Hello,

We rent LC-MS systems to contract and university labs and need a new exchangeable syringe tool for the autosampler's head. It draws up samples and injects them through a needle. We need 600 a year. The systems run day and night in many hands, so users must be able to change the needle without tools, and the syringe on the bench.

It injects up to 200 µL, and sample must not enter the syringe. Two wash solvents, some with dilute acid, come at up to 2 bar from a pump 1.2 m away, in 1/16 inch tubes with 1/4-28 fittings. One flows at a time. Flow must stop if power fails, air in the liquid must be reported, and the tubes must not drag.

The needle has to reach 40 mm below its guard and pierce septa that take 10 N. At rest its tip stays covered. The tool also carries 12 x 32 mm vials of up to 40 g by their 9 mm magnetic caps, and pulls steel-fronted drawers with 5 N.

The head has three ball-lock sockets for 9 mm heads. Two lift by up to 60 mm: one at (0, 0), the aiming axis, with 20 N, and one at (23, 0) with 30 N. The third is fixed at (10.5, -30.5). At rest the heads' tops stand 4.8 mm below, 2.5 mm above and level with the fixed one. Thirteen sprung contacts at 2.54 mm pitch, centred on (10.5, 38.3) and 30 mm below the fixed head's top, bring 24 V, 6 W at most, and a two-wire bus. The tool parks on two downward 5 mm pins, 40 mm apart, centred on (10.5, 38).

Without its solvent lines and their support, keep it within 65 mm wide (x), 100 mm deep and 270 mm long at rest. The head carries 700 g.

A small precision machine shop will build it. It has no moulding or casting, and stocks no PEEK.

Regards

## Design

**What the brief comes down to**

Heights run up the needle axis from the underside of the liquid block; x points to the second lifting socket and y to the contacts. These cases set the sizes:
- 10 N along a thin needle.
- 30 N from the second socket, acting 23 mm from the needle.
- 5 N sideways at the needle guard, which twists the guide by 5 × 23 = 115 N·mm.
- Both sockets pulling together against the fixed post.

**Keeping sample out of the syringe**

1. *A holding loop between syringe and needle.* Drawing sample into the barrel would be simpler, but the brief rules it out. The syringe has a 2.3 mm bore and a 60 mm scale, so it displaces 60 × 4.15 = 249 µL within the host's travel. The loop is FEP tube of 0.75 mm bore. Its flat coil has 484 mm of tube, and 484 × 0.442 = 214 µL, so by volume a full injection fits in the coil alone.

2. *The coil stands beside the top plate.* Its straight legs are 46 mm long. Hung between liquid block and needle, it would stretch the tool from 242 to at least 288 mm, against 270 allowed. It stands in a bay in the plate's edge instead.

3. *Wash valves on the tool.* With the valves at the pump, 1.2 m of tube (530 µL) would hang open behind a 249 µL syringe, and its stretch would spoil the metering. Two normally closed 7 mm valves stand one behind the other on the block, and shut when power fails. A clamp-on optical sensor on the loop's first leg reports air.

4. *The manifold* is milled and cross-drilled from PPS-GF40, which resists these solvents and dilute acids and which the shop can get. Its passages are 0.8 to 1.6 mm. The valve outlets meet in a Y and run on under the syringe to the loop, so that the wash passes the syringe's mouth. Screwed plugs close the two open drillings. The long one ends just short of the point where the Y comes in, to leave little standing liquid.

**Keeping a 0.72 mm needle straight**

5. *Two guides.* A 22 gauge needle has EI ≈ 2,280 N·mm². Bare, 57 mm of it buckles at π² × 2,280 / (4 × 57²) = 1.7 N. One guide at the tip raises that to about 14 N, a thin margin over 10 N for a needle that users handle. A second guide halfway leaves a longest span of 30 mm, good for π² × 2,280 / 30² = 25 N. The lower insert guides with a 1.0 mm bore. The upper cone has 1.2 mm and only catches a bowing needle.

6. *Rod inside sleeve.* The lower guide hangs on a 5.95 mm stainless rod under the second socket. The upper guide hangs on a 9.44 mm aluminium sleeve round that rod. A second rod outboard of the first would need about 13 mm more spine (6 mm rod, 4 mm of bush, 3 mm web) and make the tool 69 mm wide, against 65. One in front of it would need a second long bore, true to the first. The sleeve runs in two acetal bushes in one 13 mm bore.

7. *Travel.* The rod lifts 50 mm. After 28.5 mm its arm picks up the upper arm and carries it the last 21.5 mm, to a stop under the needle holder. A light spring returns the sleeve.

8. *Side loads.* 30 N at 23 mm is 690 N·mm. The rod's bearings are about 178 mm apart and see 3.9 N each. At the lower arm, the M3 screw into the rod sees 30 × 25.46 / 2.46 = 310 N, as the arm levers on the rod's far edge, beside the keyway. That is 62 MPa, against 210 for the softest A2.

9. *One pin keys both guides.* It is screwed through the rod, passes through two slots in the sleeve, and its head runs in a slot of the spine. The 115 N·mm put 115 / 7.1 = 16 N on that head. The pin's tip reaches 0.5 mm past the sleeve, just under a ball plunger in the spine's right side, which is the guide's catch. By weight alone, 0.069 × 9.81 = 0.68 N, the guide would slide back in a tipped tool and bare the needle. The ball is sprung with at least 2 N and meets the tip's 45° edge, so the guide takes about 2 N to lift past it. The host has 30 N.

**Hanging it all from three heads**

10. *Frame.* Plate and spine are one milled piece of 6061, so the sleeve's bore, the syringe's hole and the post's seat share one block. It holds about 85 cm³: 230 g in aluminium, but close to 670 g in steel, almost the whole allowance.

11. *Fixed post.* Both sockets pulling give 50 × 30.5 = 1,525 N·mm. In the 6 mm neck that is 72 MPa; in the 4.6 mm thread relief, should the shoulder lose its preload, 160 MPa. Stainless 303 yields at 190 or more. The notch at the neck's square corner is still to be worked out for fatigue.

12. *Vials and drawers.* A ring magnet in the guide's nose takes the vial cap. A disc magnet on a bent steel bracket takes the drawer. With 5 N acting 16.5 mm above the bracket's screws, the strip sees 83 / 1.19 = 70 MPa at the screw holes; even the softer DX52D yields at no less than 140.

**How the pieces are made at 600 a year**

- Milled: frame, arms, manifold, needle holder, loop clip, insulator. Inside corners take a cutter's radius, or are milled from another side.
- Turned: post, heads, pins, sleeve, cone, insert, plugs, anchor. Bores that must agree are cut in one set-up.
- Laser-cut and bent: both covers in 5052, the bracket in galvanised steel.
- Punched and embossed: the drawer magnet's cap.
- Bought: syringe, needle, valves, sensor, tubes, fittings, magnets, connectors, ball plunger, screws. The syringe needs a plain nose 2.8 mm long, so that it seals on its port's floor before the thread runs out.

**Lines and leads**

- The two 1/16 inch solvent tubes, with 1/4-28 nuts, run in a clear sleeve along a 1.2 mm spring wire about 1.5 m long, which stands on an arm beside the manifold and carries them clear.
- Thirteen gilt hoops on the contact board meet the host's contacts. A four-core lead drops to the driver board behind the front cover. Plugged leads go on to valves and sensor.

**Order of assembly**

1. Press lower bush, parking pins and dowels into the frame; fit post and sensor.
2. Slide in the sleeve with its arm from below; add collar, spring, top bush and cap from above, then the key pin from the side.
3. Slide in the rod with the lower arm, screw in the guide pin through the spine's slot, then the ball plunger from the other side until it stands 0.4 mm proud, fit the head.
4. Fit the driver board. Build up the manifold with valves and needle holder, test it for leaks, slide it onto the spine's dowels and screw it.
5. Add the wire arm, leads, front cover and contacts.
6. Fit loop, needle, nut, cone and insert, then syringe, its cap and the plunger coupling.
7. Fit the rear cover, support wire and tubes.

**Service**

- Needle: unscrew insert, cone and nut by hand; all come out downward.
- Syringe: loosen one set screw, lift off the coupling, unscrew the cap and then the syringe by hand, and take the syringe out upward.

**Check against the brief**

| Target | Verdict |
|---|---|
| 600 a year, no moulding, casting or PEEK stock | Materials and processes met: PEEK occurs only in bought parts. For 600 a year, machining hours per tool must be worked out |
| 200 µL, none in the syringe | Volume met: 214 µL in the coil alone. That none reaches the syringe isn't shown: in laminar flow the core runs at up to twice the mean speed. An air gap ahead of the sample, or a longer loop, must be worked out before release |
| Two solvents, 2 bar, dilute acid | To be tested: leaks, and a soak of the valves' 430 stainless armatures |
| Shut without power | Met: normally closed valves |
| Air reported | To be tested with each solvent |
| Lines over 1.2 m without drag | Length met; drag to be tested |
| 40 mm of needle below the guard | Met: 46.7 mm |
| Tip covered at rest | Met by calculation with the guide pushed home: 3.3 mm inside the nose, and off the head the catch holds the guide's 0.68 N with about 2 N until the host lifts it; to be tested with the tool upside down |
| 10 N piercing | Met by calculation while the guard rests on the septum: 25 N on the longest span |
| 40 g vial, 5 N drawer | Magnets' hold to be tested; bracket strong enough |
| Sockets, contacts, parking pins | Met: heads' tops at 138.7, 146 and 143.5 mm, hoops' at 113.4 |
| 20 N and 30 N | Static load met: post 160 of 190 MPa, rod screw 62 of 210, bearings 3.9 N |
| 24 V, 6 W | Met with one valve open: 2.8 + 0.5 = 3.3 W. Both open would draw 6.1 W, so control must never open both |
| 65 × 100 × 270 mm | Met: 56 × 86 × 242 mm |
| 700 g | Met by estimate: 520 g was budgeted, the pieces add up to about 580 g; to be weighed |
| Needle change without tools | To be tested: insert and cone are smooth, and may be hard to grip in gloves; if so, they need the nut's knurl |
| Syringe change on the bench | Met: one hexagon key, the rest by hand |
| Day and night use | Not shown: the post's fatigue and the wear of bushes and seals must be worked out, for cycles a day to be asked of the buyer |

Weak spots still open:
- About 12 µL of the 60 µL between valves and loop is not swept by a wash. Carry-over must be measured.
- The nose can swing by an estimated 0.11 mm, and the insert clears the needle by only 0.14 mm a side. A bent needle will rub; how bent it may be must be worked out.
- The guide pin's tip snaps past the catch's ball at every lift. Its wear must be measured.
- The guide's 0.68 N doesn't carry it back down past the ball, which takes about 2 N again. The host must push it home, and so must a user who has lifted it by hand: left on the ball it stands 3.2 mm high, with the needle's tip only 3.3 - 3.2 = 0.1 mm inside the nose. The sockets' downward force must be asked of the buyer, and the nose lengthened, for which the reach has 6.7 mm to spare.
- Drilling PPS-GF40 leaves glass fibre at the passage walls. Its effect on the MS background is to be tested.

design.py (build123d, millimetres) builds the pieces and their assembly, and ends with product, the parts list, where each made piece names the folder of its shop programs. Its other words: bodies: what moves as one, the first standing still; joins: how the copies of a body hold; joints: a tree, each at 0 in the pose drawn; holds_by: the pair that keeps a setting, or hand, or load; flexible: thin and springy; stops: copies that meet at the end of a range; followers: pushed along until they touch; springs: their two ends; cables: drawn only; order: each copy with the way it comes from, and how far; show: about six seconds of the product at work; tube: a soft hose that may be pinched shut; part_of: the larger machine; yearly: how many are made in a year; spec: the ratings, loads, sizes and flows of such a product; drives: what moves each axis; tools: tool points with their payload. Part 1 of 3:

FILE: design.py
"""Injection tool of an LC-MS autosampler: metering syringe, holding loop, wash valves and a two-stage needle guide."""
import math
from itertools import accumulate
from typing import NamedTuple

from build123d import *


# The tool is drawn upright: z up the needle from the manifold's underside, x toward the guide rod, y toward the contacts.
UP, DOWN, FRONT, BACK, RIGHT, LEFT = (0, 0, 1), (0, 0, -1), (0, 1, 0), (0, -1, 0), (1, 0, 0), (-1, 0, 0)
FOOT = (Align.CENTER, Align.CENTER, Align.MIN)
PITCH = {2: 0.4, 2.5: 0.45, 3: 0.5, 4: 0.7, 6: 1}
UNF_D, UNF_PITCH = 6.35, 25.4 / 28  # 1/4-28 UNF, the thread of syringe and tube ports
FINE = 0.5  # pitch of the needle union, the cone, the guide insert and the plugs
PRESS = 0.03  # a pressed shank is so much over its reamed hole
SNUG = 0.02  # and rod and sleeve so much over the sockets of their arms
SLIP = 0.04  # a pilot is so much under its bore, and the guide pin's head under its slot
EDGE = 0.3  # a broken edge
RUN = 0.05  # what runs in a bore or slot is so much under it, of which hard anodising takes half


class Bore(NamedTuple):
    """A drilled hole: depth is that of its full diameter. It may be tapped, reamed or countersunk."""
    at: tuple
    along: tuple
    d: float
    depth: float
    tap: float = 0
    tap_depth: float = 0
    ream: float = 0
    sink: float = 0
    flat: bool = False


def tapped(at, along, size, length):
    """A blind coarse thread of that length, with room for chips under it."""
    return Bore(at, along, size - PITCH[size], round(length + 2 * PITCH[size], 1), size, length)


def reamed(at, along, size, length):
    return Bore(at, along, round(size - 0.2, 1), length + 0.6, ream=size)


def passage(start, end, d, past=0):
    """A drilling for liquid, from just outside its mouth to the axis of the one that it meets, or so far past it."""
    run = Vector(end) - Vector(start)
    return Bore(tuple(Vector(start) - run.normalized() * 0.4), tuple(run.normalized()), d, run.length + 0.4 + past)


# Axes
ROD_X = 23
PLUNGER_STROKE, GUIDE_STROKE, VALVE_STROKE = 60, 50, 0.6
SIDE = 35  # the face that plate, spine and manifold share
MIDDLE = 10.5  # fixed post, contacts and parking pins are centred on this line

# Frame: top plate and spine in one piece
TOP, PLATE_UNDER, STEP_UNDER, SPINE_FOOT = 111, 95, 87, 8
PLATE_LEFT, PLATE_FRONT, PLATE_BACK, PLATE_R, PLATE_EDGE = -18.5, 42.5, -26, 1.5, 0.8
TAB_LEFT, TAB_RIGHT, TAB_BACK, TAB_FILLET, TAB_RELIEF = 0.5, 21, -40, 4, 3.5
BAY_X, BAY_BACK, BAY_FRONT = -10, -15.5, 13.5  # the bay in which the loop stands
SPINE_LEFT, SPINE_BACK, SPINE_FRONT, SPINE_R = 14.5, -13.5, 11, 2.5
SPINE_BORE = 13
GUIDE_PIN_Z, SLOT_W, OVERRUN = 23.5, 5, 1  # the guide pin's head runs in a slot of the spine
SLOT_ENDS = (GUIDE_PIN_Z - OVERRUN, GUIDE_PIN_Z + GUIDE_STROKE + OVERRUN)
DOWEL_D, DOWEL_L, DOWEL_PRESS, SPINE_DOWEL_Y, SPINE_DOWEL_Z = 2, 6, 0.02, 7, 11.3  # two dowels locate the manifold on the spine
POST_Y, POST_THREAD, POST_STUD, POST_RECESS, POST_SUNK, POST_HOLE = -30.5, 6, 10, 14, 1, 6.5
CAP_THREAD, CAP_PITCH, CAP_STUD = 14, 1, 7
PARK_Y, PARK_SPAN, PARK_D, PARK_H, PARK_SHANK = 38, 40, 5, 4, 4
PARK_XS = (MIDDLE - PARK_SPAN / 2, MIDDLE + PARK_SPAN / 2)

# Contacts and boards
BOARD_T = 1.6
WELL_L, WELL_W, WELL_Y, WELL_R, WELL_PLAY = 46.4, 20.2, 31.1, 2.5, 0.1
INSULATOR_T = 3
LEDGE = TOP - INSULATOR_T - BOARD_T
CELLAR_L, CELLAR_W, CELLAR_FLOOR = 34.4, 19, 98  # room for the parts under the contact board
WINDOW_X, WINDOW_Y, WINDOW_L, WINDOW_W = 5.5, 26.5, 9.8, 8
CONTACTS, CONTACT_PITCH, CONTACT_WIRE, CONTACT_R, CONTACT_Y, CONTACT_HOLE = 13, 2.54, 0.5, 1.5, 36.8, 0.6
CONTACT_RISE, CONTACT_TAIL, CONTACT_TOE, CONTACT_PAD_HOLE = 0.6, 6, 2.5, 0.8
CONTACT_XS = [(k - (CONTACTS - 1) / 2) * CONTACT_PITCH for k in range(CONTACTS)]
HEAD_NOTCH, HEAD_SUNK, WELL_HOLE = 5.4, 1.6, 2.7
PIN_ROOM_L, PIN_ROOM_W, PIN_ROOM_DEPTH = 9.5, 3.5, 2
DRIVER_X, DRIVER_Z, DRIVER_W, DRIVER_H, DRIVER_R = 4.5, 65, 31, 29, 1.5
SPACER_H, SPACER_FLATS, SPACER_STUD, SPACER_DEPTH = 5, 4, 3, 3.5  # M2 standoffs
DRIVER_NOTCH_X, DRIVER_NOTCH_W, DRIVER_NOTCH_H = -4.5, 8, 4  # the leads come in here
DRIVER_HOLE, DRIVER_HOLES = 2.2, [(-8.5, 25.5), (8.5, 25.5), (-12.5, 3)]
SOCKET_PITCH, SOCKET_W, SOCKET_H, SOCKET_OFF, SOCKET_HOLE, PLUG_TOP = 2, 4.5, 6, -0.55, 0.75, 8  # JST PH
DRIVER_SOCKETS = {"link": (4, 1.5, 19.5), "sensor": (5, 8, 5), "valve 1": (2, -11, 12.5), "valve 2": (2, -3.5, 12.5)}  # poles, x, y
LINK_SOCKET = (4, WINDOW_X - MIDDLE, WELL_Y - WINDOW_Y + 0.5)

# Covers
COVER_T = COVER_R = 1.21
COVER_LEFT, COVER_RIGHT, COVER_FRONT, COVER_BACK, COVER_FOOT = -14, 21.5, 34, 14, 62
COVER_LID, COVER_FLOOR, COVER_RELIEF = 13.5, 17, 1.3  # the two flanges
COVER_SCREWS, COVER_SCREW_Y, CLINCH_HOLE = (-3.7, 12.9), 25.7, 4.2  # M2.5 clinch nuts, 4.8 or more from every edge
COVER_NOTCH_W, COVER_NOTCH_D = 4, 8
HOOD_RIGHT, HOOD_FOOT, HOOD_TOP, HOOD_FLANGE, HOOD_GAP, HOOD_R = 14.5, 58, 108, 19, 0.4, 1
HOOD_SCREW_Y, HOOD_SCREWS, HOOD_HOLE = -20, (92, 103), 2.9

# Coupling heads, to the host's ball-lock sockets
HEAD_D, HEAD_RIM = 9, 2.3
POST_H, POST_NECK, POST_NECK_L, POST_FLARE, POST_FLARE_H, POST_FLATS, POST_FLATS_L = 33.5, 6, 4.2, 12, 4, 8, 6.5
GUIDE_HEAD_H, GUIDE_NECK, GUIDE_NECK_L = 14.5, 6.6, 4.4
COUPLING_Z, COUPLING_H, COUPLING_NECK, COUPLING_NECK_L, COUPLING_SET = 119, 19.7, 5.6, 1.2, 7.3
CAP_D, CAP_H, CAP_BORE, CAP_EDGE, FLUTES, FLUTE_R, FLUTE_DEPTH = 19.5, 13.5, 10, 1.2, 8, 5, 0.8

# Sleeve and its bearings
BUSH_BORE, SLEEVE_D, SLEEVE_TUBE, SLEEVE_WALL, SLEEVE_FLAT, SLEEVE_FLAT_L = 9.5, 9.44, 9.525, 1.65, 3.9, 25
NECK_BORE, NECK_D, COLLAR_Z, COLLAR_D, COLLAR_H = 8.5, 8.44, 74, 11.5, 3  # the collar rests on the shoulder under the sleeve's neck
CAP_SOCKET, SPIGOT_D, SPIGOT_L = 7.9, 7.8, 6
CAP_SOCKET_L = SPIGOT_L + 0.25  # its floor stays off the sleeve's end, so that the key pin alone sets the cap's height
BUSH_D, BUSH_H, BUSH_PILOT = 14, 12.5, 5.5
FLANGE_W, FLANGE_L, FLANGE_T, FLANGE_R = 16, 24, 2.5, 3.5
FLANGE_SCREWS = [(4.9, 9.1), (-4.9, -9.1)]
LOW_BUSH_L, LOW_BUSH_RIM, LOW_BUSH_RIM_T, LOW_BUSH_LAND, LOW_BUSH_PRESS, LOW_BUSH_RELIEF = 12, 14, 1, 5, 0.06, 9.7
SLEEVE_CAP_D, SLEEVE_CAP_H = 10.5, 8
NEAR_SLOT, FAR_SLOT = 4, 2.4  # the guide pin passes through both walls of the sleeve
PIN_THREAD, PIN_SEAT, PIN_TIP, PIN_NECK, PIN_TOP, PIN_KEY, PIN_KEY_DEPTH = 3, 1.5, -5.25, 5.2, 8.4, 2.5, 2  # heights from the rod's axis
CATCH_D, CATCH_L, CATCH_BALL, CATCH_GAP = 3, 7, 1.5, 0.15  # the plunger's body clears the guide pin's tip by this gap; its ball springs out by 0.4
CATCH_X, CATCH_Z = ROD_X - PIN_TIP + CATCH_GAP, GUIDE_PIN_Z + 1.7  # the ball stands just above the tip of the resting pin
SPRING_WIRE, SPRING_D, SPRING_COILS, SPRING_FREE, SPRING_ROOM, SPRING_SEAT = 0.6, 10.2, 18, 55, 11, 6  # it stands above the spine's slot and ends inside the top bush
SPRING_FOOT, SPRING_TOP = COLLAR_Z + COLLAR_H, TOP + SPRING_SEAT
KEY_D, KEY_PITCH, KEY_FROM_END, KEY_L = 3, 0.35, 3.25, (SLEEVE_CAP_D - SPIGOT_D) / 2
KEY_DOG, KEY_DOG_L, KEY_HEX, KEY_HEX_DEPTH = 2, 1.5, 1.5, 0.8  # its point passes through the sleeve into the keyway
KEY_LAND, KEY_POINT = 0.8, 1  # past the sleeve's wall the point tapers, clear of the keyway's flanks

# Needle guides
UPPER_Z, UPPER_T, UPPER_R, HUB_R, HUB_H, HUB_FLAT, HUB_WINDOW = -50, 3, 7.5, 6, 5.5, 4.2, 5.2
SLEEVE_Z = UPPER_Z + UPPER_T
SLEEVE_L = TOP + BUSH_H + SPIGOT_L - SLEEVE_Z
CONE_D, CONE_BODY, CONE_L, CONE_ANGLE, CONE_CUP, CONE_CUP_DEPTH = 11.3, 8.5, 15, 35, 9.1, 8.5
CONE_THREAD, CONE_LEAD, CONE_LEAD_DEPTH = 11, 2, 13.4
GUIDE_BORE, CONE_BORE = 1, 1.2  # the insert guides the 22 gauge needle; the cone only keeps it from buckling, and leaves it free when it is right under the nut
LOWER_Z, LOWER_T, LOWER_R, LOWER_END, LOWER_END_W, LOWER_END_R = -84.5, 6, 7, 4.7, 10.6, 2.5
SEAT_BACK, SEAT_RISE, SEAT_CLEAR, SEAT_FILLET = -15.5, 2.5, 8.2, 4
NOSE_D, NOSE_L, NOSE_BORE, NOSE_MOUTH = 13.4, 8, 11.5, 12.5  # cone, needle and nut pass through this bore
INSERT_HEAD, INSERT_TIP = 3.5, 11.7
INSERT_THREAD, INSERT_STUD, FUNNEL_D = 12, 4.5, 7.7
RING_D, RING_BORE, RING_T, RING_SEAT = 10, 7, 3, 10.2
ROD_BORE, ROD_SUNK, ROD_FLAT, ROD_FLAT_L, ROD_THREAD, ROD_STUD = 6, 2.5, 2.3, 3, 4, 6
ROD_D = ROD_BORE - RUN
KEYWAY_W, KEYWAY_FLOOR = 2.1, 2.3
ROD_RELIEF, HUB_RELIEF = 1.7, 2.5  # room for the cutter at both ends of a socket's flat
ROD_Z = LOWER_Z + LOWER_T - ROD_SUNK
ROD_L = TOP + BUSH_H + SLEEVE_CAP_H - ROD_Z
BRACKET_T = BRACKET_R = 0.91
BRACKET_FOOT, BRACKET_REACH, BRACKET_TOP, BRACKET_CORNER, BRACKET_HOLE, BRACKET_HOLE_Y = 9.2, 26.5, 28, 1, 4, 12.2
BRACKET_SCREW_X, BRACKET_SCREW_Z, BRACKET_SCREW_HOLE = 4.2, 3.5, 2.7
SHIELD_W, SHIELD_T, SHIELD_R, EMBOSS_D, EMBOSS_H, EMBOSS_Z = 17, 0.46, 1.2, 11, 1.1, 20
DISC_D, DISC_T, DISC_HOLE = 10, 2, 10.4  # pulls the drawer of a sample stack with about 7 N

# Manifold
BODY_FRONT, BODY_BACK, BODY_LEFT, BODY_TOP, BODY_BEVEL = 25, -23.5, -5, 14.5, 12
WING_LEFT, WING_FRONT, ARCH_R = -19, -17.5, 4
DECK, DECK_LEFT, DECK_FRONT, DECK_UNDER = 22, -12, -7, 15.5
LUG_TOP, LUG_LEFT, EAR_LEFT, EAR_BACK, SPINE_PLAY = 28.5, 22.5, 16, -17, 0.05
NOTCH_LEFT, NOTCH_BACK, NOTCH_FRONT, NOTCH_R = 17.3, -10, 7, 3.3
SYRINGE_BOSS, SYRINGE_BOSS_TOP, SYRINGE_PORT = 10, 18.5, 7.5
LOOP_PORT_X, LOOP_BOSS, LOOP_BOSS_H, PORT_DEPTH, PORT_CORE = 12, 9.2, 3, 8.8, 5.5
INLET_Y, INLET_ZS = -18.5, (14, 5.8)
FRONT_SCREW, REAR_SCREW = (31, 24.3), (30, 25.5)  # x and z
PASSAGE, ORIFICE, JUNCTION_Z, BRANCH_ANGLE = 1.2, 0.8, 7.8, 35
TUBE_PILOT, TUBE_PILOT_L = 1.7, 8  # an inlet tube is pushed in until it bottoms in this pilot
PLUG_D, PLUG_L, LONG_PLUG_L, PLUG_NOSE, PLUG_NOSE_L, PLUG_KEY, PLUG_KEY_DEPTH = 4, 3.4, 10.5, 3.2, 1, 2, 1.4
VALVE_X, VALVE_YS, VALVE_L, VALVE_W, VALVE_H, VALVE_BASE = 1.5, (INLET_Y, -11.3), 25, 7, 31.7, 8
INLET_X, OUTLET_X, VALVE_SCREW, VALVE_SEAT, ARMATURE_D, ARMATURE_L, GLAND_D, GLAND_H = 5, 0, 10, 5, 3, 14, 3.8, 0.8
SENSOR_X, SENSOR_Y, SENSOR_L, SENSOR_W, SENSOR_H = -2, -18.2, 31, 14.6, 25
SENSOR_SCREWS, SENSOR_SCREW_Y, SENSOR_GRIP = (-8, 6), -17.5, 5

# Syringe, 250 uL: 7.7 mm barrel, 60 mm scale
BARREL_D, BARREL_BORE, BARREL_Z, TIP_L, STEM_D, BUTTON_D, BUTTON_L, BUTTON_TOP = 7.7, 2.3, 27.5, 3.5, 1.6, 3, 8, 129
BARREL_L = PLUNGER_STROKE + TIP_L
GRIP_D, GRIP_H, STOP_NUT_L, TICKS = 11.5, 6.7, 19, 25
NOSE_PILOT = 2.8  # the plain nose seals on the port's floor before the thread reaches the tap's run-out
SYRINGE_Z = SYRINGE_BOSS_TOP - SYRINGE_PORT

# Needle and its holder
HOLDER_FOOT, HOLDER_FLOOR, HOLDER_TOP, HOLDER_HALF, HOLDER_LEFT = -25.5, -13.5, 15, 5, -11.5
HOLDER_BACK, HOLDER_FRONT, HOLDER_KNEE, HOLDER_R, HOLDER_EDGE = -13, 12, -15.5, 7, 0.6
SLIT_Z, SLIT_W, SLIT_END, SLIT_DEPTH = -17.5, 1.587, 3, 2.5
HOLDER_WINDOW_W, HOLDER_WINDOW_TOP = 8, 4.5
HOLDER_SCREW_Y, HOLDER_SCREW_Z, DOWEL_Z, HOLDER_GRIP = 8, 3.5, 11.5, 3
PLUG_RELIEF = 0.5  # room over the drilling plug, so that the holder seats on the manifold alone
UNION_THREAD, UNION_HEAD, UNION_HEAD_H, UNION_BORE = 6, 7.9, 4, 1.7
UNION_ENTRY = Bore((0, 0, UNION_HEAD_H), DOWN, 2.2, 11)  # leads the tube in
NEEDLE_D, NEEDLE_BORE, NEEDLE_L, STUB_D, STUB_L = 0.72, 0.41, 57, 1.2, 2  # 22 gauge, 57 mm; its tip stays in the insert's bore
HUB_D, HUB_T = 5.3, 0.6  # the needle's flange, on which the loop's ferrule seals
NUT_D, NUT_H, NUT_FLOOR, NUT_BORE, NUT_TAKE_UP = 8.7, 7, 0.8, 1.3, 1.2
KNURL_TEETH, KNURL_ROWS, KNURL_DEPTH = 28, 12, 0.08
NUT_Z = HOLDER_FOOT - NUT_TAKE_UP - NUT_H
SEAL_Z = NUT_Z + NUT_FLOOR + HUB_T
CLIP_T, CLIP_LIP, CLIP_BACK, CLIP_FRONT, CLIP_DROP, CLIP_RISE, CLIP_SCREW = 6.5, 3, -5.5, 5.5, 7.5, 2.5, (2, 11)
UPPER_STROKE = HOLDER_FOOT - SLEEVE_Z

# Tubes, 1/16 inch, and their flangeless fittings
TUBE_D, TUBE_BORE, TUBE_HOLE = 1.59, 0.75, 1.6
FERRULE_D, FERRULE_L, FERRULE_TIP, FERRULE_ANGLE, FITTING_STUD, FITTING_D, FITTING_HEAD, END_NUT_L = 4.3, 2.8, 2.4, 30, 7.5, 7.8, 9, 16
UNION_L = round(HOLDER_FLOOR - SEAL_Z - FERRULE_L, 1)
COIL_X, COIL_BACK, COIL_TOP, COIL_FOOT, COIL_RADII = -14.5, -13.2, 101, 55, (12.5, 10.6, 9.7, 8.8, 7.9, 7, 6.1)
CLIP_TUBE, SNAP_W, PORT_BEND = (-13.5, -2.5), 1.4, 6.5  # the loop snaps sideways into clip and sensor
FLAG_W, FLAG_L, FLAG_T = 5, 15, 0.2

# Support wire
ARM_END, ARM_BACK, ARM_FRONT, ARM_H, ARM_TAPER, ARM_TIP, TONGUE_LEFT = 68, -21, -15, 7.5, 6.5, 4, 22
WIRE_D, WIRE_X, WIRE_Y, WIRE_LEAD, WIRE_TAIL, WIRE_GRIP = 1.2, 64, -18, 11, 26, 6
# Turn, angle and radius of each arc. Only the first is a lasting bend: the rest is straight wire, sprung into the ring in which it is stored.
WIRE_ARCS = [(-25, 24, 55), (-175, 1, 460), (0, 13, 460), (42, 48, 125), (-16, 53, 125), (9, 80, 135), (-6, 54, 130), (18, 30, 210),
             (-17, 74, 95), (11, 49, 140), (-4, 48, 125), (-8, 73, 134), (-140, 15, 540), (0, 2, 540)]
SHEATH_D, SHEATH_WALL, SHEATH_OFF, TUBE_OFF, TUBE_SPREAD, BUNDLE_TURN = 4, 0.23, 1.03, 1.43, 35, -15
ANCHOR_D, ANCHOR_L, ANCHOR_GRIP = 14, 17, 9
TUBE_ENDS = [((-247, -6, 28), (-9, 4, -14)), ((-232, -7, 30), (-4, 7, -17))]  # where the loose nuts begin, and their headings
TUBE_SAGS = [[(-256, -46, 115), (-248, -26, 84), (-244, -16, 62)], [(-254, -45, 115), (-246, -26, 84)]]

LEAN = math.degrees(math.atan2(PLATE_FRONT - BODY_FRONT, PLATE_UNDER))
POSE = Pos(0, 0, BODY_FRONT * math.cos(math.radians(LEAN))) * Rot(LEAN - 90, 0, 0)

FRAME_SMALL_HOLES = [
    *[tapped((ROD_X + x, y, TOP - FLANGE_T), DOWN, 2, 4.5) for x, y in FLANGE_SCREWS],
    *[tapped((x, PARK_Y, LEDGE), DOWN, 2.5, 6) for x in PARK_XS],
    *[Bore((x, COVER_SCREW_Y, CELLAR_FLOOR), DOWN, 2.7, CELLAR_FLOOR - PLATE_UNDER + 0.5) for x in COVER_SCREWS],
    *[reamed((x, PARK_Y, PLATE_UNDER), UP, PARK_SHANK, PARK_H + 0.3) for x in PARK_XS],
    *[tapped((x, SENSOR_SCREW_Y, STEP_UNDER), UP, 2.5, 6) for x in SENSOR_SCREWS],
    *[tapped((DRIVER_X - x, SPINE_FRONT, DRIVER_Z + y), BACK, 2, SPACER_STUD + 1) for x, y in DRIVER_HOLES],
    *[reamed((SPINE_LEFT, s * SPINE_DOWEL_Y, SPINE_DOWEL_Z), RIGHT, DOWEL_D - DOWEL_PRESS, DOWEL_L / 2) for s in (-1, 1)],
    *[tapped((PLATE_LEFT, HOOD_SCREW_Y, z), RIGHT, 2.5, 5.6) for z in HOOD_SCREWS],
    tapped((FRONT_SCREW[0], SPINE_FRONT, FRONT_SCREW[1]), BACK, 3, 6.9),
    Bore((SIDE, 0, CATCH_Z), LEFT, CATCH_D - PITCH[CATCH_D], SIDE - CATCH_X, CATCH_D, SIDE - CATCH_X),  # through into the sleeve's bore
    tapped((REAR_SCREW[0], SPINE_BACK, REAR_SCREW[1]), FRONT, 2.5, 5.4),
]
FRAME_POST_HOLE = Bore((MIDDLE, POST_Y, TOP - POST_SUNK), DOWN, POST_THREAD - 1, TOP - STEP_UNDER, POST_THREAD, POST_STUD + 2)
FRAME_POST_RELIEF = Bore((MIDDLE, POST_Y, STEP_UNDER), UP, POST_HOLE, 8, sink=POST_HOLE + 1)
FRAME_CAP_HOLE = Bore((0, 0, TOP), DOWN, CAP_THREAD - CAP_PITCH, TOP - STEP_UNDER + 1, CAP_THREAD, CAP_STUD + 2)

PORT_THREAD = PORT_DEPTH - 1.4
INLET_PORTS = [Bore((SIDE, INLET_Y, z), LEFT, PORT_CORE, PORT_DEPTH, UNF_D, PORT_THREAD, flat=True) for z in INLET_ZS]
SYRINGE_SEAT = Bore((0, 0, SYRINGE_BOSS_TOP), DOWN, PORT_CORE, SYRINGE_PORT, UNF_D, SYRINGE_PORT - 1.4, flat=True)
LOOP_PORT = Bore((LOOP_PORT_X, 0, -LOOP_BOSS_H), UP, PORT_CORE, PORT_DEPTH, UNF_D, PORT_THREAD, flat=True)
PLUG_SEATS = [Bore(at, along, PLUG_D - FINE, length, PLUG_D, length - 1.5 * FINE, flat=True) for at, along, length in (
    ((OUTLET_X, BODY_BACK, JUNCTION_Z), FRONT, LONG_PLUG_L), ((BODY_LEFT, 0, JUNCTION_Z), RIGHT, PLUG_L))]
INLET_FLOOR = SIDE - PORT_DEPTH
TUBE_SEAT = INLET_FLOOR - TUBE_PILOT_L
BRANCH_Z = DECK - (VALVE_YS[1] - VALVE_YS[0]) / math.tan(math.radians(BRANCH_ANGLE))
PASSAGES = [
    # Each inlet to its valve
    *[passage((INLET_FLOOR, INLET_Y, z), (TUBE_SEAT, INLET_Y, z), TUBE_PILOT) for z in INLET_ZS],
    passage((TUBE_SEAT, INLET_Y, INLET_ZS[0]), (INLET_X, INLET_Y, INLET_ZS[0]), PASSAGE, 0.6),
    passage((INLET_X, VALVE_YS[0], DECK), (INLET_X, INLET_Y, INLET_ZS[0]), PASSAGE - 0.2),
    passage((INLET_X, VALVE_YS[1], DECK), (INLET_X, INLET_Y, INLET_ZS[1]), PASSAGE + 0.4, 0.7),
    passage((TUBE_SEAT, INLET_Y, INLET_ZS[1]), (INLET_X, INLET_Y, INLET_ZS[1]), PASSAGE),
    # The outlets meet in a Y, and go on under the syringe to the loop: 60 uL in all, of which a wash leaves 12 unswept
    passage((OUTLET_X, BODY_BACK + LONG_PLUG_L, JUNCTION_Z), (OUTLET_X, 0, JUNCTION_Z), PASSAGE + 0.1, 0.6),
    passage((OUTLET_X, VALVE_YS[1], DECK), (OUTLET_X, VALVE_YS[1], JUNCTION_Z + 0.3), PASSAGE),
    passage((OUTLET_X, VALVE_YS[0], DECK), (OUTLET_X, VALVE_YS[1], BRANCH_Z), PASSAGE - 0.1),
    passage((BODY_LEFT + PLUG_L, 0, JUNCTION_Z), (LOOP_PORT_X, 0, JUNCTION_Z), PASSAGE, 0.3),
    passage((0, 0, SYRINGE_Z), (0, 0, JUNCTION_Z), ORIFICE),
    passage((LOOP_PORT_X, 0, PORT_DEPTH - LOOP_BOSS_H), (LOOP_PORT_X, 0, JUNCTION_Z), ORIFICE),
]
MANIFOLD_FIXINGS = [
    *[tapped((VALVE_X + s * VALVE_SCREW, y, DECK), DOWN, 2, 4.6) for y in VALVE_YS for s in (-1, 1)],
    *[tapped((BODY_LEFT, s * HOLDER_SCREW_Y, HOLDER_SCREW_Z), RIGHT, 2.5, 5.7) for s in (-1, 1)],
    *[reamed((BODY_LEFT, s * HOLDER_SCREW_Y, DOWEL_Z), RIGHT, DOWEL_D - DOWEL_PRESS, DOWEL_L / 2) for s in (-1, 1)],
    *[reamed((SPINE_LEFT - SPINE_PLAY, s * SPINE_DOWEL_Y, SPINE_DOWEL_Z), LEFT, DOWEL_D + PRESS, DOWEL_L / 2 + 0.5) for s in (-1, 1)],
    Bore((FRONT_SCREW[0], BODY_FRONT, FRONT_SCREW[1]), BACK, 3.2, BODY_FRONT - SPINE_FRONT + 0.5, sink=6.8),
    Bore((REAR_SCREW[0], EAR_BACK, REAR_SCREW[1]), FRONT, 2.7, SPINE_BACK - EAR_BACK + 0.5),
]
HOLDER_T = BODY_LEFT - HOLDER_LEFT
HOLDER_SCREW_HOLES = [Bore((HOLDER_LEFT, s * HOLDER_SCREW_Y, HOLDER_SCREW_Z), RIGHT, 2.7, HOLDER_T + 0.5) for s in (-1, 1)]
HOLDER_COUNTERBORES = [hole._replace(d=5, depth=HOLDER_T - HOLDER_GRIP, flat=True) for hole in HOLDER_SCREW_HOLES]
HOLDER_HOLES = [
    *[reamed((BODY_LEFT, s * HOLDER_SCREW_Y, DOWEL_Z), LEFT, DOWEL_D + PRESS, DOWEL_L / 2 + 0.5) for s in (-1, 1)],  # blind, so that the dowels are captive
    Bore((HOLDER_LEFT, *CLIP_SCREW), RIGHT, 2.05, HOLDER_T + 2, 2.5, HOLDER_T + 1),
    Bore(PLUG_SEATS[1].at, LEFT, PLUG_D, PLUG_RELIEF),
]
UNION_SPOT = Bore((0, 0, HOLDER_FLOOR + HOLDER_R), DOWN, 8.3, HOLDER_R, flat=True)
UNION_HOLE = Bore((0, 0, HOLDER_FLOOR), DOWN, UNION_THREAD - FINE, HOLDER_FLOOR - HOLDER_FOOT + 3, UNION_THREAD, HOLDER_FLOOR - HOLDER_FOOT + 1.6)
CLIP_TUBE_HOLE = Bore((CLIP_TUBE[0] - HOLDER_LEFT, CLIP_TUBE[1], CLIP_RISE), DOWN, TUBE_HOLE + 0.1, CLIP_RISE + CLIP_DROP + 0.5)
CLIP_SCREW_HOLE = Bore((-CLIP_T, CLIP_SCREW[0], CLIP_SCREW[1] - HOLDER_TOP), RIGHT, 2.7, CLIP_T + 0.5)
CLIP_COUNTERBORE = CLIP_SCREW_HOLE._replace(d=4.8, depth=CLIP_T - HOLDER_GRIP, flat=True)
SLEEVE_SLOT_ENDS = (GUIDE_PIN_Z - SLEEVE_Z - OVERRUN, GUIDE_PIN_Z - SLEEVE_Z + GUIDE_STROKE - UPPER_STROKE + OVERRUN)
SLEEVE_HOLE = Bore((SPIGOT_D / 2, 0, SLEEVE_L - KEY_FROM_END), LEFT, KEY_DOG + 0.1, 1.5)
SLEEVE_CAP_HOLE = Bore((SLEEVE_CAP_D / 2, 0, SPIGOT_L - KEY_FROM_END), LEFT, KEY_D - KEY_PITCH, KEY_L + 2.5, KEY_D, KEY_L + 1.5)
FLANGE_HOLES = [Bore((x, y, 0), DOWN, 2.2, FLANGE_T + 0.5, sink=4.5) for x, y in FLANGE_SCREWS]
SPRING_POCKET = Bore((0, 0, -FLANGE_T - BUSH_PILOT), UP, SPRING_ROOM, BUSH_PILOT + FLANGE_T + SPRING_SEAT, flat=True)
ROD_PIN_HOLE = Bore((-ROD_BORE / 2, 0, GUIDE_PIN_Z - ROD_Z), RIGHT, PIN_THREAD - PITCH[PIN_THREAD], ROD_BORE + 1.5, PIN_THREAD, ROD_BORE + 1)
ROD_PIN_SEAT = Bore(ROD_PIN_HOLE.at, RIGHT, NEAR_SLOT - PRESS, ROD_BORE / 2 - PIN_SEAT, flat=True)
NOSE_HOLE = Bore((0, 0, -NOSE_L), UP, NOSE_BORE, NOSE_L + LOWER_T, INSERT_THREAD, INSERT_STUD + 2 * FINE, flat=True)
COUPLING_HOLE = Bore((HEAD_D / 2, 0, COUPLING_SET), LEFT, 2.5, 5, 3, 4.5)
ROD_SCREW_HOLE = Bore((ROD_X, 0, LOWER_T), DOWN, 3.2, LOWER_T + 1)
SEAT_HOLES = [tapped((s * BRACKET_SCREW_X, SEAT_BACK, BRACKET_SCREW_Z), FRONT, 2.5, 5) for s in (-1, 1)]
ARM_HOLES = [
    Bore((WIRE_X - SIDE, WIRE_Y, ARM_H), DOWN, WIRE_D + 0.1, WIRE_GRIP),
    Bore((ARM_END - SIDE, WIRE_Y, ARM_H / 2), LEFT, 2.05, 5.6, 2.5, 4.8),
    Bore((REAR_SCREW[0] - SIDE, ARM_BACK, REAR_SCREW[1] - DECK), FRONT, 2.7, EAR_BACK - ARM_BACK + 0.5),
]
ANCHOR_HOLE = Bore((ANCHOR_D / 2, 0, ANCHOR_GRIP / 2), LEFT, 2.5, 8.6, 3, 7.7)


def drill(*holes):
    """Cuts holes into the part that is being built."""
    for h in holes:
        with Locations(Plane(h.at, z_dir=h.along)):
            Cylinder(h.d / 2, h.depth, align=FOOT, mode=Mode.SUBTRACT)
            if h.tap or h.ream:
                Cylinder((h.tap or h.ream) / 2, h.tap_depth or h.depth - 0.6, align=FOOT, mode=Mode.SUBTRACT)
            if h.sink:
                Cone(h.sink / 2, 0, h.sink / 2, align=FOOT, mode=Mode.SUBTRACT)
            if not h.flat:
                with Locations((0, 0, h.depth)):
                    Cone(h.d / 2, 0, 0.3 * h.d, align=FOOT, mode=Mode.SUBTRACT)


def outline(*corners):
    """A sketch through corners (x, y) or (x, y, radius)."""
    with BuildSketch() as sketch:
        with BuildLine():
            Polyline([c[:2] for c in corners], close=True)
        make_face()
        for corner in corners:
            if len(corner) == 3:
                fillet(sketch.vertices().sort_by_distance((*corner[:2], 0))[0], corner[2])
    return sketch.sketch


def panel(x0, x1, y0, y1, r=0):
    return outline(*[(x, y, r) if r else (x, y) for x, y in ((x0, y0), (x1, y0), (x1, y1), (x0, y1))])


def hexagon(flats):
    with BuildSketch() as sketch:
        RegularPolygon(flats / 2, 6, major_radius=False)
    return sketch.sketch


def prism(sketch, low, high, mode=Mode.ADD):
    """Extrudes a plan between two heights."""
    extrude(Pos(0, 0, low) * sketch, high - low, dir=UP, mode=mode)


def turned(profile, mode=Mode.ADD):
    """Revolves a profile of (diameter, z) about z."""
    closed = [(0, profile[0][1])] * (profile[0][0] > 0) + [(d / 2, z) for d, z in profile] + [(0, profile[-1][1])] * (profile[-1][0] > 0)
    revolve(Plane.XZ * outline(*closed), Axis.Z, mode=mode)


def slot(plane, ends, width, depth):
    """Cuts a slot along z, so far from a plane that stands square to x."""
    with BuildSketch(plane) as section:
        with Locations((0, sum(ends) / 2)):
            SlotCenterToCenter(ends[1] - ends[0], width, rotation=90)
    extrude(section.sketch, depth, mode=Mode.SUBTRACT)


def key_pilot(top, flats, depth):
    """The hole from which a hexagon socket is broached, with room for the chips."""
    return Bore((0, 0, top), DOWN, flats + 0.05, depth + 0.2)


def key_socket(top, flats, depth):
    """Cuts a hexagon socket into the end of a screw."""
    drill(key_pilot(top, flats, depth))
    prism(hexagon(flats), top - depth, top, Mode.SUBTRACT)


def stud(d, pitch, length):
    """Profile of a threaded end under a shoulder at z = 0, with its lead-in and relief."""
    root = round(d - 1.4 * pitch, 1)
    return [(root, -length), (d, -length + (d - root) / 2), (d, -2 * pitch), (root, -2 * pitch), (root, 0)]


def coupling_head(top, neck, neck_l, square=False):
    """Profile of a head that the host's socket locks on, from its shoulder upward."""
    cone = (HEAD_D - neck) / 2
    under = top - HEAD_RIM - 1.2 * cone
    return [(HEAD_D, under - neck_l - (0 if square else cone)), (neck, under - neck_l), (neck, under), (HEAD_D, top - HEAD_RIM), (HEAD_D, top - 0.4), (HEAD_D - 0.8, top)]


def barrel(d, low, high, edge=0.3):
    """Profile of a cylinder with both edges chamfered."""
    return [(d - 2 * edge, low), (d, low + edge), (d, high - edge), (d - 2 * edge, high)]


# Profiles of the turned pieces, as (diameter, z) from below
POST = [*stud(POST_THREAD, PITCH[POST_THREAD], POST_STUD), (POST_FLARE, 0), (POST_FLARE, 1), (HEAD_D, POST_FLARE_H), *coupling_head(POST_H, POST_NECK, POST_NECK_L, True)]
POST_SHOULDER = POST[-6][1]
GUIDE_HEAD = [(HEAD_D - 0.4, 0), (HEAD_D, 0.2), *coupling_head(GUIDE_HEAD_H, GUIDE_NECK, GUIDE_NECK_L)]
GUIDE_HEAD_HOLE = tapped((0, 0, 0), UP, ROD_THREAD, ROD_STUD + 1.2)
COUPLING = [(HEAD_D - 1, 0), (HEAD_D, 0.5), *coupling_head(COUPLING_H, COUPLING_NECK, COUPLING_NECK_L)]
COUPLING_BORE = Bore((0, 0, 0), UP, BUTTON_D + 0.1, BUTTON_TOP - COUPLING_Z, flat=True)
PARKING_PIN = [(PARK_D - 2, -PARK_H), (PARK_D, 1 - PARK_H), (PARK_D, 0), (PARK_SHANK + PRESS, 0), *barrel(PARK_SHANK + PRESS, 0, PARK_H)[2:]]
SYRINGE_CAP = [*stud(CAP_THREAD, CAP_PITCH, CAP_STUD), (CAP_D, 0), (CAP_D, CAP_H - CAP_EDGE), (CAP_D - 3 * CAP_EDGE, CAP_H)]
TOP_BUSH_PILOT = [*barrel(SPINE_BORE - SLIP, -FLANGE_T - BUSH_PILOT, 0, 0.4)[:2], (SPINE_BORE - SLIP, -FLANGE_T)]
TOP_BUSH_BARREL = [(BUSH_D, 0), *barrel(BUSH_D, 0, BUSH_H, 0.4)[2:]]
LOWER_BUSH = [(LOW_BUSH_RIM - 0.1, 0), (LOW_BUSH_RIM - 0.1, LOW_BUSH_RIM_T), (SPINE_BORE + LOW_BUSH_PRESS, LOW_BUSH_RIM_T), (SPINE_BORE + LOW_BUSH_PRESS, LOW_BUSH_LAND - 0.5),
              (SPINE_BORE - SLIP, LOW_BUSH_LAND), *barrel(SPINE_BORE - SLIP, 0, LOW_BUSH_L, 0.5)[2:]]
SLEEVE_SHOULDER, SLEEVE_NECK_TOP = COLLAR_Z - SLEEVE_Z, SLEEVE_L - SPIGOT_L
SLEEVE = [*barrel(SLEEVE_D, 0, SLEEVE_L)[:2], (SLEEVE_D, SLEEVE_SHOULDER), (NECK_D, SLEEVE_SHOULDER), (NECK_D, SLEEVE_NECK_TOP - (NECK_D - SPIGOT_D) / 2),
          (SPIGOT_D, SLEEVE_NECK_TOP), *barrel(SPIGOT_D, 0, SLEEVE_L, 0.2)[2:]]
SLEEVE_CAP = barrel(SLEEVE_CAP_D, 0, SLEEVE_CAP_H, 0.15)
COLLAR = barrel(COLLAR_D, 0, COLLAR_H, 0.2)
GUIDE_PIN = [*barrel(FAR_SLOT - RUN, PIN_TIP, 0, 0.2)[:2], (FAR_SLOT - RUN, -KEYWAY_FLOOR), *[(d, PIN_SEAT + z) for d, z in stud(PIN_THREAD, PITCH[PIN_THREAD], PIN_SEAT + KEYWAY_FLOOR)[1:]],
             *barrel(NEAR_SLOT - RUN, PIN_SEAT, PIN_NECK, 0.1)[:2], (NEAR_SLOT - RUN, PIN_NECK), *barrel(SLOT_W - SLIP, PIN_NECK, PIN_TOP, 0.2)]
KEY_PIN = [(KEY_POINT, -KEY_DOG_L), (KEY_DOG, -KEY_LAND), (KEY_DOG, 0), *barrel(KEY_D, 0, KEY_L, 0.2)]
CONE_TIP = round(CONE_D - 2 * (CONE_L - CONE_BODY) * math.tan(math.radians(CONE_ANGLE)), 2)
CONE = [(CONE_TIP, -CONE_L), (CONE_D, -CONE_BODY), (CONE_D, -UPPER_T), *[(d, -UPPER_T - z) for d, z in stud(CONE_THREAD, FINE, UPPER_T)[::-1]]]
INSERT = [(INSERT_TIP, -INSERT_HEAD), (NOSE_D, -1), (NOSE_D, -0.3), (NOSE_D - 0.6, 0), *[(d, -z) for d, z in stud(INSERT_THREAD, FINE, INSERT_STUD)[::-1]]]
FERRULE = [(FERRULE_D, 0), (FERRULE_D, FERRULE_L), (FERRULE_TIP, FERRULE_L + (FERRULE_D - FERRULE_TIP) / 2 / math.tan(math.radians(FERRULE_ANGLE)))]
UNION_CONE = FERRULE_D - 2 * PRESS  # the ferrule wedges in this mouth
ROD_END = [(ROD_D, ROD_L), *[(d, ROD_L - z) for d, z in stud(ROD_THREAD, PITCH[ROD_THREAD], ROD_STUD)[::-1]]]
ROD_HOLE = tapped((0, 0, 0), UP, 3, 7.5)
UNION = [*stud(UNION_THREAD, FINE, UNION_L), (UNION_HEAD, 0), *barrel(UNION_HEAD, 0, UNION_HEAD_H)[2:]]
NEEDLE_NUT = barrel(NUT_D, 0, NUT_H, 0.4)
NUT_HOLE = Bore((0, 0, NUT_H), DOWN, UNION_THREAD - FINE, NUT_H - NUT_FLOOR, UNION_THREAD, NUT_H - NUT_FLOOR - 2 * FINE, flat=True)
ANCHOR = barrel(ANCHOR_D, 0, ANCHOR_L, 0.6)
ANCHOR_BORE = Bore((0, 0, 0), UP, WIRE_D + 0.1, ANCHOR_GRIP)


def plate_plan():
    with BuildSketch() as plan:
        add(outline((SIDE, PLATE_FRONT, PLATE_R), (PLATE_LEFT, PLATE_FRONT, PLATE_R), (PLATE_LEFT, BAY_FRONT, PLATE_R), (BAY_X, BAY_FRONT, TAB_RELIEF),
                    (BAY_X, BAY_BACK, TAB_RELIEF), (PLATE_LEFT, BAY_BACK, PLATE_R), (PLATE_LEFT, PLATE_BACK, PLATE_R), (TAB_LEFT, PLATE_BACK),
                    (TAB_LEFT, TAB_BACK, PLATE_R), (TAB_RIGHT, TAB_BACK, PLATE_R), (TAB_RIGHT, PLATE_BACK, TAB_FILLET), (SIDE, PLATE_BACK, PLATE_R)))
        with Locations((TAB_LEFT - TAB_RELIEF, PLATE_BACK)):  # lets the rear cover come up to the tab
            Circle(TAB_RELIEF, mode=Mode.SUBTRACT)
    return plan.sketch


def spine_plan():
    return outline((SPINE_LEFT, SPINE_BACK, SPINE_R), (SIDE, SPINE_BACK, PLATE_R), (SIDE, SPINE_FRONT, PLATE_R), (SPINE_LEFT, SPINE_FRONT, SPINE_R))


def frame_pockets():
    """Plan and floor of each pocket in the plate's top."""
    return {"contact well": (Pos(MIDDLE, WELL_Y) * RectangleRounded(WELL_L, WELL_W, WELL_R, mode=Mode.PRIVATE), LEDGE),
            "cellar": (Pos(MIDDLE, WELL_Y) * RectangleRounded(CELLAR_L, CELLAR_W, WELL_R, mode=Mode.PRIVATE), CELLAR_FLOOR),
            "window": (Pos(WINDOW_X, WINDOW_Y) * RectangleRounded(WINDOW_L, WINDOW_W, WELL_R, mode=Mode.PRIVATE), PLATE_UNDER - 0.5),
            "bush recess": (Pos(ROD_X, 0) * RectangleRounded(FLANGE_W + 0.2, FLANGE_L + 0.2, FLANGE_R, mode=Mode.PRIVATE), TOP - FLANGE_T),
            "post recess": (Pos(MIDDLE, POST_Y) * Circle(POST_RECESS / 2, mode=Mode.PRIVATE), TOP - POST_SUNK)}


def make_frame():
    pockets = frame_pockets()
    with BuildPart() as frame:
        prism(plate_plan(), STEP_UNDER, TOP)
        chamfer(frame.edges().group_by(Axis.Z)[0], PLATE_EDGE)
        chamfer(frame.edges().group_by(Axis.Z)[-1], EDGE)
        prism(panel(PLATE_LEFT, SIDE, SPINE_FRONT, PLATE_FRONT), STEP_UNDER, PLATE_UNDER, Mode.SUBTRACT)
        prism(spine_plan(), SPINE_FOOT, PLATE_UNDER)
        prism(panel(SPINE_LEFT, SIDE, 0, SPINE_FRONT), STEP_UNDER, PLATE_UNDER)
        for plan, floor in pockets.values():
            prism(plan, floor, TOP, Mode.SUBTRACT)
        slot(Plane.YZ.offset(SPINE_LEFT), SLOT_ENDS, SLOT_W, ROD_X - SPINE_LEFT)
        drill(Bore((ROD_X, 0, TOP), DOWN, SPINE_BORE, TOP), Bore((ROD_X, 0, SPINE_FOOT), UP, LOW_BUSH_RIM, LOW_BUSH_RIM_T, flat=True))
        drill(FRAME_POST_HOLE, FRAME_POST_RELIEF, FRAME_CAP_HOLE, *FRAME_SMALL_HOLES)
    return frame.part


def make_fixed_post():
    with BuildPart() as post:
        turned(POST)
        for side in (-1, 1):
            prism(panel(side * POST_FLATS / 2, side * HEAD_D, -HEAD_D, HEAD_D), POST_SHOULDER - POST_FLATS_L, POST_SHOULDER, Mode.SUBTRACT)
    return post.part


def make_parking_pin():
    with BuildPart() as pin:
        turned(PARKING_PIN)
    return pin.part


def make_syringe_cap():
    with BuildPart() as cap:
        turned(SYRINGE_CAP)
        Hole(CAP_BORE / 2)
        with PolarLocations(CAP_D / 2 + FLUTE_R - FLUTE_DEPTH, FLUTES):
            Cylinder(FLUTE_R, CAP_H, align=FOOT, mode=Mode.SUBTRACT)
    return cap.part


def make_top_bush():
    with BuildPart() as bush:
        with BuildSketch():
            RectangleRounded(FLANGE_W, FLANGE_L, FLANGE_R)
        extrude(amount=-FLANGE_T)
        turned(TOP_BUSH_PILOT)
        turned(TOP_BUSH_BARREL)
        Hole(NECK_BORE / 2)
        drill(SPRING_POCKET, *FLANGE_HOLES)
    return bush.part


def make_lower_bush():
    """Pressed in by a short land, inside which the bore is relieved, so that the bearing stays as reamed."""
    with BuildPart() as bush:
        turned(LOWER_BUSH)
        Hole(BUSH_BORE / 2)
        Cylinder(LOW_BUSH_RELIEF / 2, LOW_BUSH_LAND, align=FOOT, mode=Mode.SUBTRACT)
    return bush.part


def make_sleeve():
    """Its flat clocks the upper arm; in its two slots the guide pin keys it to the rod."""
    with BuildPart() as sleeve:
        turned(SLEEVE)
        Hole(SLEEVE_TUBE / 2 - SLEEVE_WALL)
        prism(panel(-SLEEVE_D, -SLEEVE_FLAT, -SLEEVE_D, SLEEVE_D), 0, SLEEVE_FLAT_L, Mode.SUBTRACT)
        slot(Plane.YZ, SLEEVE_SLOT_ENDS, NEAR_SLOT, -SLEEVE_D)
        slot(Plane.YZ, SLEEVE_SLOT_ENDS, FAR_SLOT, SLEEVE_D)
        drill(SLEEVE_HOLE)
    return sleeve.part


def make_sleeve_cap():
    with BuildPart() as cap:
        turned(SLEEVE_CAP)
        Hole(ROD_BORE / 2)
        drill(Bore((0, 0, 0), UP, CAP_SOCKET, CAP_SOCKET_L, sink=CAP_SOCKET + 2 * EDGE, flat=True))
        drill(SLEEVE_CAP_HOLE)
    return cap.part


def make_collar():
    with BuildPart() as collar:
        turned(COLLAR)
        Hole(NECK_BORE / 2)
    return collar.part


def make_guide_pin():
    """Screwed through the rod: shank and tip key the sleeve, and its head takes the torque of both guides into the spine."""
    with BuildPart() as pin:
        turned(GUIDE_PIN)
        key_socket(PIN_TOP, PIN_KEY, PIN_KEY_DEPTH)
    return pin.part


def make_spring():
    with BuildPart() as spring:
        Cylinder(SPRING_D / 2, SPRING_TOP - SPRING_FOOT, align=FOOT)
        Hole(SPRING_D / 2 - SPRING_WIRE)
    return spring.part


def make_key_pin():
    """A dog-point screw that holds the cap on the sleeve; it has more play in the keyway than the guide pin in its slots, and takes no torque."""
    with BuildPart() as pin:
        turned(KEY_PIN)
        key_socket(KEY_L, KEY_HEX, KEY_HEX_DEPTH)
    return pin.part


def tangent_plan(big, small):
    """Two circles, round the needle and round the rod, with the tangents between them."""
    sin = (big - small) / ROD_X
    cos = math.sqrt(1 - sin * sin)
    with BuildSketch() as plan:
        Circle(big)
        with Locations((ROD_X, 0)):
            Circle(small)
        add(outline((big * sin, -big * cos), (ROD_X + small * sin, -small * cos), (ROD_X + small * sin, small * cos), (big * sin, big * cos)))
    return plan.sketch


def upper_arm_plans():
    """The arm and its hub; both end in one flat."""
    beyond = panel(ROD_X + HUB_FLAT, 2 * ROD_X, -UPPER_R, UPPER_R)
    with BuildSketch() as arm:
        add(tangent_plan(UPPER_R, HUB_R))
        add(beyond, mode=Mode.SUBTRACT)
    with BuildSketch() as hub:
        with Locations((ROD_X, 0)):
            Circle(HUB_R)
        add(beyond, mode=Mode.SUBTRACT)
    return arm.sketch, hub.sketch


def d_socket(d, flat, relief):
    # An arm is pressed on rod or sleeve by this socket; the whole flat bears, and clocks it
    r, flat = (d - SNUG) / 2, flat - SNUG / 2
    with BuildSketch() as socket:
        with Locations((ROD_X, 0)):
            Circle(r)
        add(panel(0, ROD_X - flat + relief / 8, -d, d), mode=Mode.SUBTRACT)
        with Locations((ROD_X - flat + relief / 2, 0)):
            SlotCenterToCenter(2 * math.sqrt(r * r - flat * flat), relief, rotation=90)
    return socket.sketch

def hub_socket():
    """The sleeve shows through a window in the hub's flat."""
    with BuildSketch() as socket:
        add(d_socket(SLEEVE_D, SLEEVE_FLAT, HUB_RELIEF))
        add(panel(ROD_X, ROD_X + SLEEVE_D, -HUB_WINDOW / 2, HUB_WINDOW / 2))
    return socket.sketch


def make_upper_arm():
    (plan, hub), socket = upper_arm_plans(), hub_socket()
    with BuildPart() as arm:
        prism(plan, 0, UPPER_T)
        chamfer(arm.edges().group_by(Axis.Z)[0], EDGE)
        prism(hub, UPPER_T, UPPER_T + HUB_H)
        prism(socket, UPPER_T, UPPER_T + HUB_H, Mode.SUBTRACT)
        drill(Bore((0, 0, 0), UP, CONE_THREAD, UPPER_T, flat=True), Bore((ROD_X, 0, 0), UP, ROD_BORE, UPPER_T, sink=ROD_BORE + 2 * EDGE, flat=True))
    return arm.part


def make_cone():
    """It unscrews by hand and drops out through the nose, so that the needle can be changed."""
    with BuildPart() as cone:
        turned(CONE)
        drill(Bore((0, 0, 0), DOWN, CONE_CUP, CONE_CUP_DEPTH), Bore((0, 0, 0), DOWN, CONE_LEAD, CONE_LEAD_DEPTH))
        Hole(CONE_BORE / 2)
    return cone.part


def make_rod():
    with BuildPart() as rod:
        turned(barrel(ROD_D, 0, ROD_L)[:2] + ROD_END)
        prism(panel(KEYWAY_FLOOR, ROD_D, -KEYWAY_W / 2, KEYWAY_W / 2), 0, ROD_L, Mode.SUBTRACT)
        prism(panel(-ROD_D, -ROD_FLAT, -ROD_D, ROD_D), 0, ROD_FLAT_L, Mode.SUBTRACT)  # clocks the lower arm
        drill(ROD_HOLE, ROD_PIN_HOLE, ROD_PIN_SEAT)
    return rod.part


def make_guide_head():
    with BuildPart() as head:
        turned(GUIDE_HEAD)
        drill(GUIDE_HEAD_HOLE)
    return head.part


def lower_arm_plans():
    """The arm, and the raised seat of the bracket."""
    end, half = ROD_X + LOWER_END, LOWER_END_W / 2
    with BuildSketch() as arm:
        add(outline((-LOWER_R, LOWER_R + 0.2, LOWER_R - 0.5), (-LOWER_R, SEAT_BACK), (LOWER_R, SEAT_BACK), (LOWER_R, 0.3 - LOWER_R, SEAT_FILLET), (end, -half, LOWER_END_R), (end, half, LOWER_END_R)))
    with BuildSketch() as seat:
        add(arm.sketch)
        add(panel(-LOWER_R, LOWER_R, SEAT_BACK, 0), mode=Mode.INTERSECT)
        with Locations((ROD_X / 2, 0)):
            SlotCenterToCenter(ROD_X, 2 * SEAT_CLEAR, mode=Mode.SUBTRACT)
    return arm.sketch, seat.sketch


def rod_socket():
    return d_socket(ROD_D, ROD_FLAT, ROD_RELIEF)


def make_lower_arm():
    (plan, seat), socket = lower_arm_plans(), rod_socket()
    with BuildPart() as arm:
        prism(plan, 0, LOWER_T)
        prism(seat, LOWER_T, LOWER_T + SEAT_RISE)
        turned([*barrel(NOSE_D, -NOSE_L, 0)[:2], (NOSE_D, 0)])
        prism(socket, LOWER_T - ROD_SUNK, LOWER_T, Mode.SUBTRACT)
        drill(NOSE_HOLE, Bore((0, 0, LOWER_T), DOWN, NOSE_BORE, 1, sink=NOSE_MOUTH, flat=True), ROD_SCREW_HOLE, *SEAT_HOLES)
    return arm.part


def make_guide_insert():
    """Its recess and ring magnet sit on the 9 mm magnetic cap of a 12 x 32 vial. It unscrews by hand for a needle change."""
    with BuildPart() as insert:
        turned(INSERT)
        drill(Bore((0, 0, INSERT_STUD), DOWN, GUIDE_BORE, INSERT_STUD + INSERT_HEAD, sink=FUNNEL_D), Bore((0, 0, -INSERT_HEAD), UP, RING_SEAT, RING_T, flat=True))
    return insert.part


def make_bracket():
    """Own origin: the middle of the foot's lower edge, on the face that is screwed down."""
    t, r, web = BRACKET_T, BRACKET_R, BRACKET_FOOT
    pad = t - BRACKET_REACH
    section = outline((0, 0), (0, web + t, r + t), (pad, web + t, r), (pad, BRACKET_TOP), (pad - t, BRACKET_TOP), (pad - t, web, r + t), (-t, web, r), (-t, 0))
    with BuildPart() as bracket:
        extrude(Plane.YZ * section, LOWER_R, both=True)
        across = bracket.edges().filter_by(Axis.Y).group_by(Axis.Z)
        fillet(across[0] + across[-1], BRACKET_CORNER)
        drill(Bore((0, pad, EMBOSS_Z), BACK, DISC_HOLE, t, flat=True))
        drill(Bore((0, -BRACKET_HOLE_Y, web), UP, BRACKET_HOLE, t, flat=True))
        drill(*[Bore((s * BRACKET_SCREW_X, 0, BRACKET_SCREW_Z), BACK, BRACKET_SCREW_HOLE, t, flat=True) for s in (-1, 1)])
    return bracket.part


def make_magnet_cap():
    """Stainless, so that the field passes through it. Own origin: the middle of its bonded face."""
    with BuildPart() as cap:
        with BuildSketch():
            RectangleRounded(SHIELD_W, SHIELD_W, SHIELD_R)
        extrude(amount=SHIELD_T)
        for height, mode in ((SHIELD_T, Mode.ADD), (0, Mode.SUBTRACT)):
            with Locations((0, 0, height)):
                Cone(EMBOSS_D / 2 + EMBOSS_H, EMBOSS_D / 2, EMBOSS_H, align=FOOT, mode=mode)
    return cap.part


def make_plunger_coupling():
    with BuildPart() as coupling:
        turned(COUPLING)
        drill(COUPLING_BORE, COUPLING_HOLE)
    return coupling.part


def manifold_plans():
    pocket_left, pocket_back, pocket_front = SPINE_LEFT - SPINE_PLAY, SPINE_BACK - SPINE_PLAY, SPINE_FRONT + SPINE_PLAY
    boss, past = SYRINGE_BOSS / 2, SIDE + 8
    return {
        "body": outline((SIDE, BODY_BACK), (SIDE, BODY_FRONT), (BODY_LEFT + BODY_BEVEL, BODY_FRONT), (BODY_LEFT, BODY_FRONT - BODY_BEVEL),
                        (BODY_LEFT, WING_FRONT, ARCH_R), (WING_LEFT, WING_FRONT), (WING_LEFT, BODY_BACK)),
        "deck": outline((SIDE, BODY_BACK), (SIDE, DECK_FRONT), (DECK_LEFT, DECK_FRONT), (DECK_LEFT, WING_FRONT, SPINE_R), (WING_LEFT, WING_FRONT), (WING_LEFT, BODY_BACK)),
        "boss": outline((boss + 2 * SPINE_R, DECK_FRONT - 1), (boss + 2 * SPINE_R, DECK_FRONT), (boss, DECK_FRONT, SPINE_R), (boss, boss, boss - 0.1), (-boss, boss, boss - 0.1),
                        (-boss, DECK_FRONT, SPINE_R), (-boss - 2 * SPINE_R, DECK_FRONT), (-boss - 2 * SPINE_R, DECK_FRONT - 1)),
        "lug": panel(LUG_LEFT, SIDE, pocket_front, BODY_FRONT),
        "ear": panel(EAR_LEFT, SIDE, EAR_BACK, pocket_back),
        "pocket": outline((past, pocket_back), (past, pocket_front), (pocket_left, pocket_front, SPINE_R), (pocket_left, pocket_back, SPINE_R)),
        "notch": outline((past, NOTCH_BACK), (past, NOTCH_FRONT), (NOTCH_LEFT, NOTCH_FRONT, NOTCH_R), (NOTCH_LEFT, NOTCH_BACK, NOTCH_R)),
    }


def make_manifold():
    plans = manifold_plans()
    with BuildPart() as manifold:
        prism(plans["body"], 0, BODY_TOP)
        prism(plans["deck"] & plans["body"], BODY_TOP, DECK_UNDER)
        prism(plans["boss"] & plans["body"], BODY_TOP, DECK_UNDER)
        prism(plans["deck"], DECK_UNDER, DECK)
        prism(plans["boss"], DECK_UNDER, SYRINGE_BOSS_TOP)
        prism(plans["lug"], BODY_TOP, LUG_TOP)
        prism(plans["ear"], DECK, LUG_TOP)
        with Locations((LOOP_PORT_X, 0, -LOOP_BOSS_H)):
            Cylinder(LOOP_BOSS / 2, LOOP_BOSS_H, align=FOOT)
        prism(plans["pocket"], SPINE_FOOT, LUG_TOP, Mode.SUBTRACT)
        prism(plans["notch"], 0, SPINE_FOOT, Mode.SUBTRACT)
        drill(*INLET_PORTS, SYRINGE_SEAT, LOOP_PORT, *PLUG_SEATS, *PASSAGES, *MANIFOLD_FIXINGS)
    return manifold.part


def plug_profile(length):
    return [(PLUG_NOSE, -length), (PLUG_NOSE, PLUG_NOSE_L - length), *barrel(PLUG_D, PLUG_NOSE_L - length, 0, (PLUG_D - PLUG_NOSE) / 2)[1:]]


def make_plug(length):
    """Screwed in until its flat nose seals on the floor of its seat."""
    with BuildPart() as plug:
        turned(plug_profile(length))
        key_socket(0, PLUG_KEY, PLUG_KEY_DEPTH)
    return plug.part


def holder_profile():
    """Seen from the back: x across, z up."""
    return outline((-HOLDER_HALF, HOLDER_FOOT, 1), (HOLDER_HALF, HOLDER_FOOT, 1), (HOLDER_HALF, HOLDER_FLOOR), (BODY_LEFT, HOLDER_FLOOR, HOLDER_R), (BODY_LEFT, HOLDER_TOP),
                   (HOLDER_LEFT, HOLDER_TOP), (HOLDER_LEFT, HOLDER_KNEE + HOLDER_T), (-HOLDER_HALF, HOLDER_KNEE, 3.5))
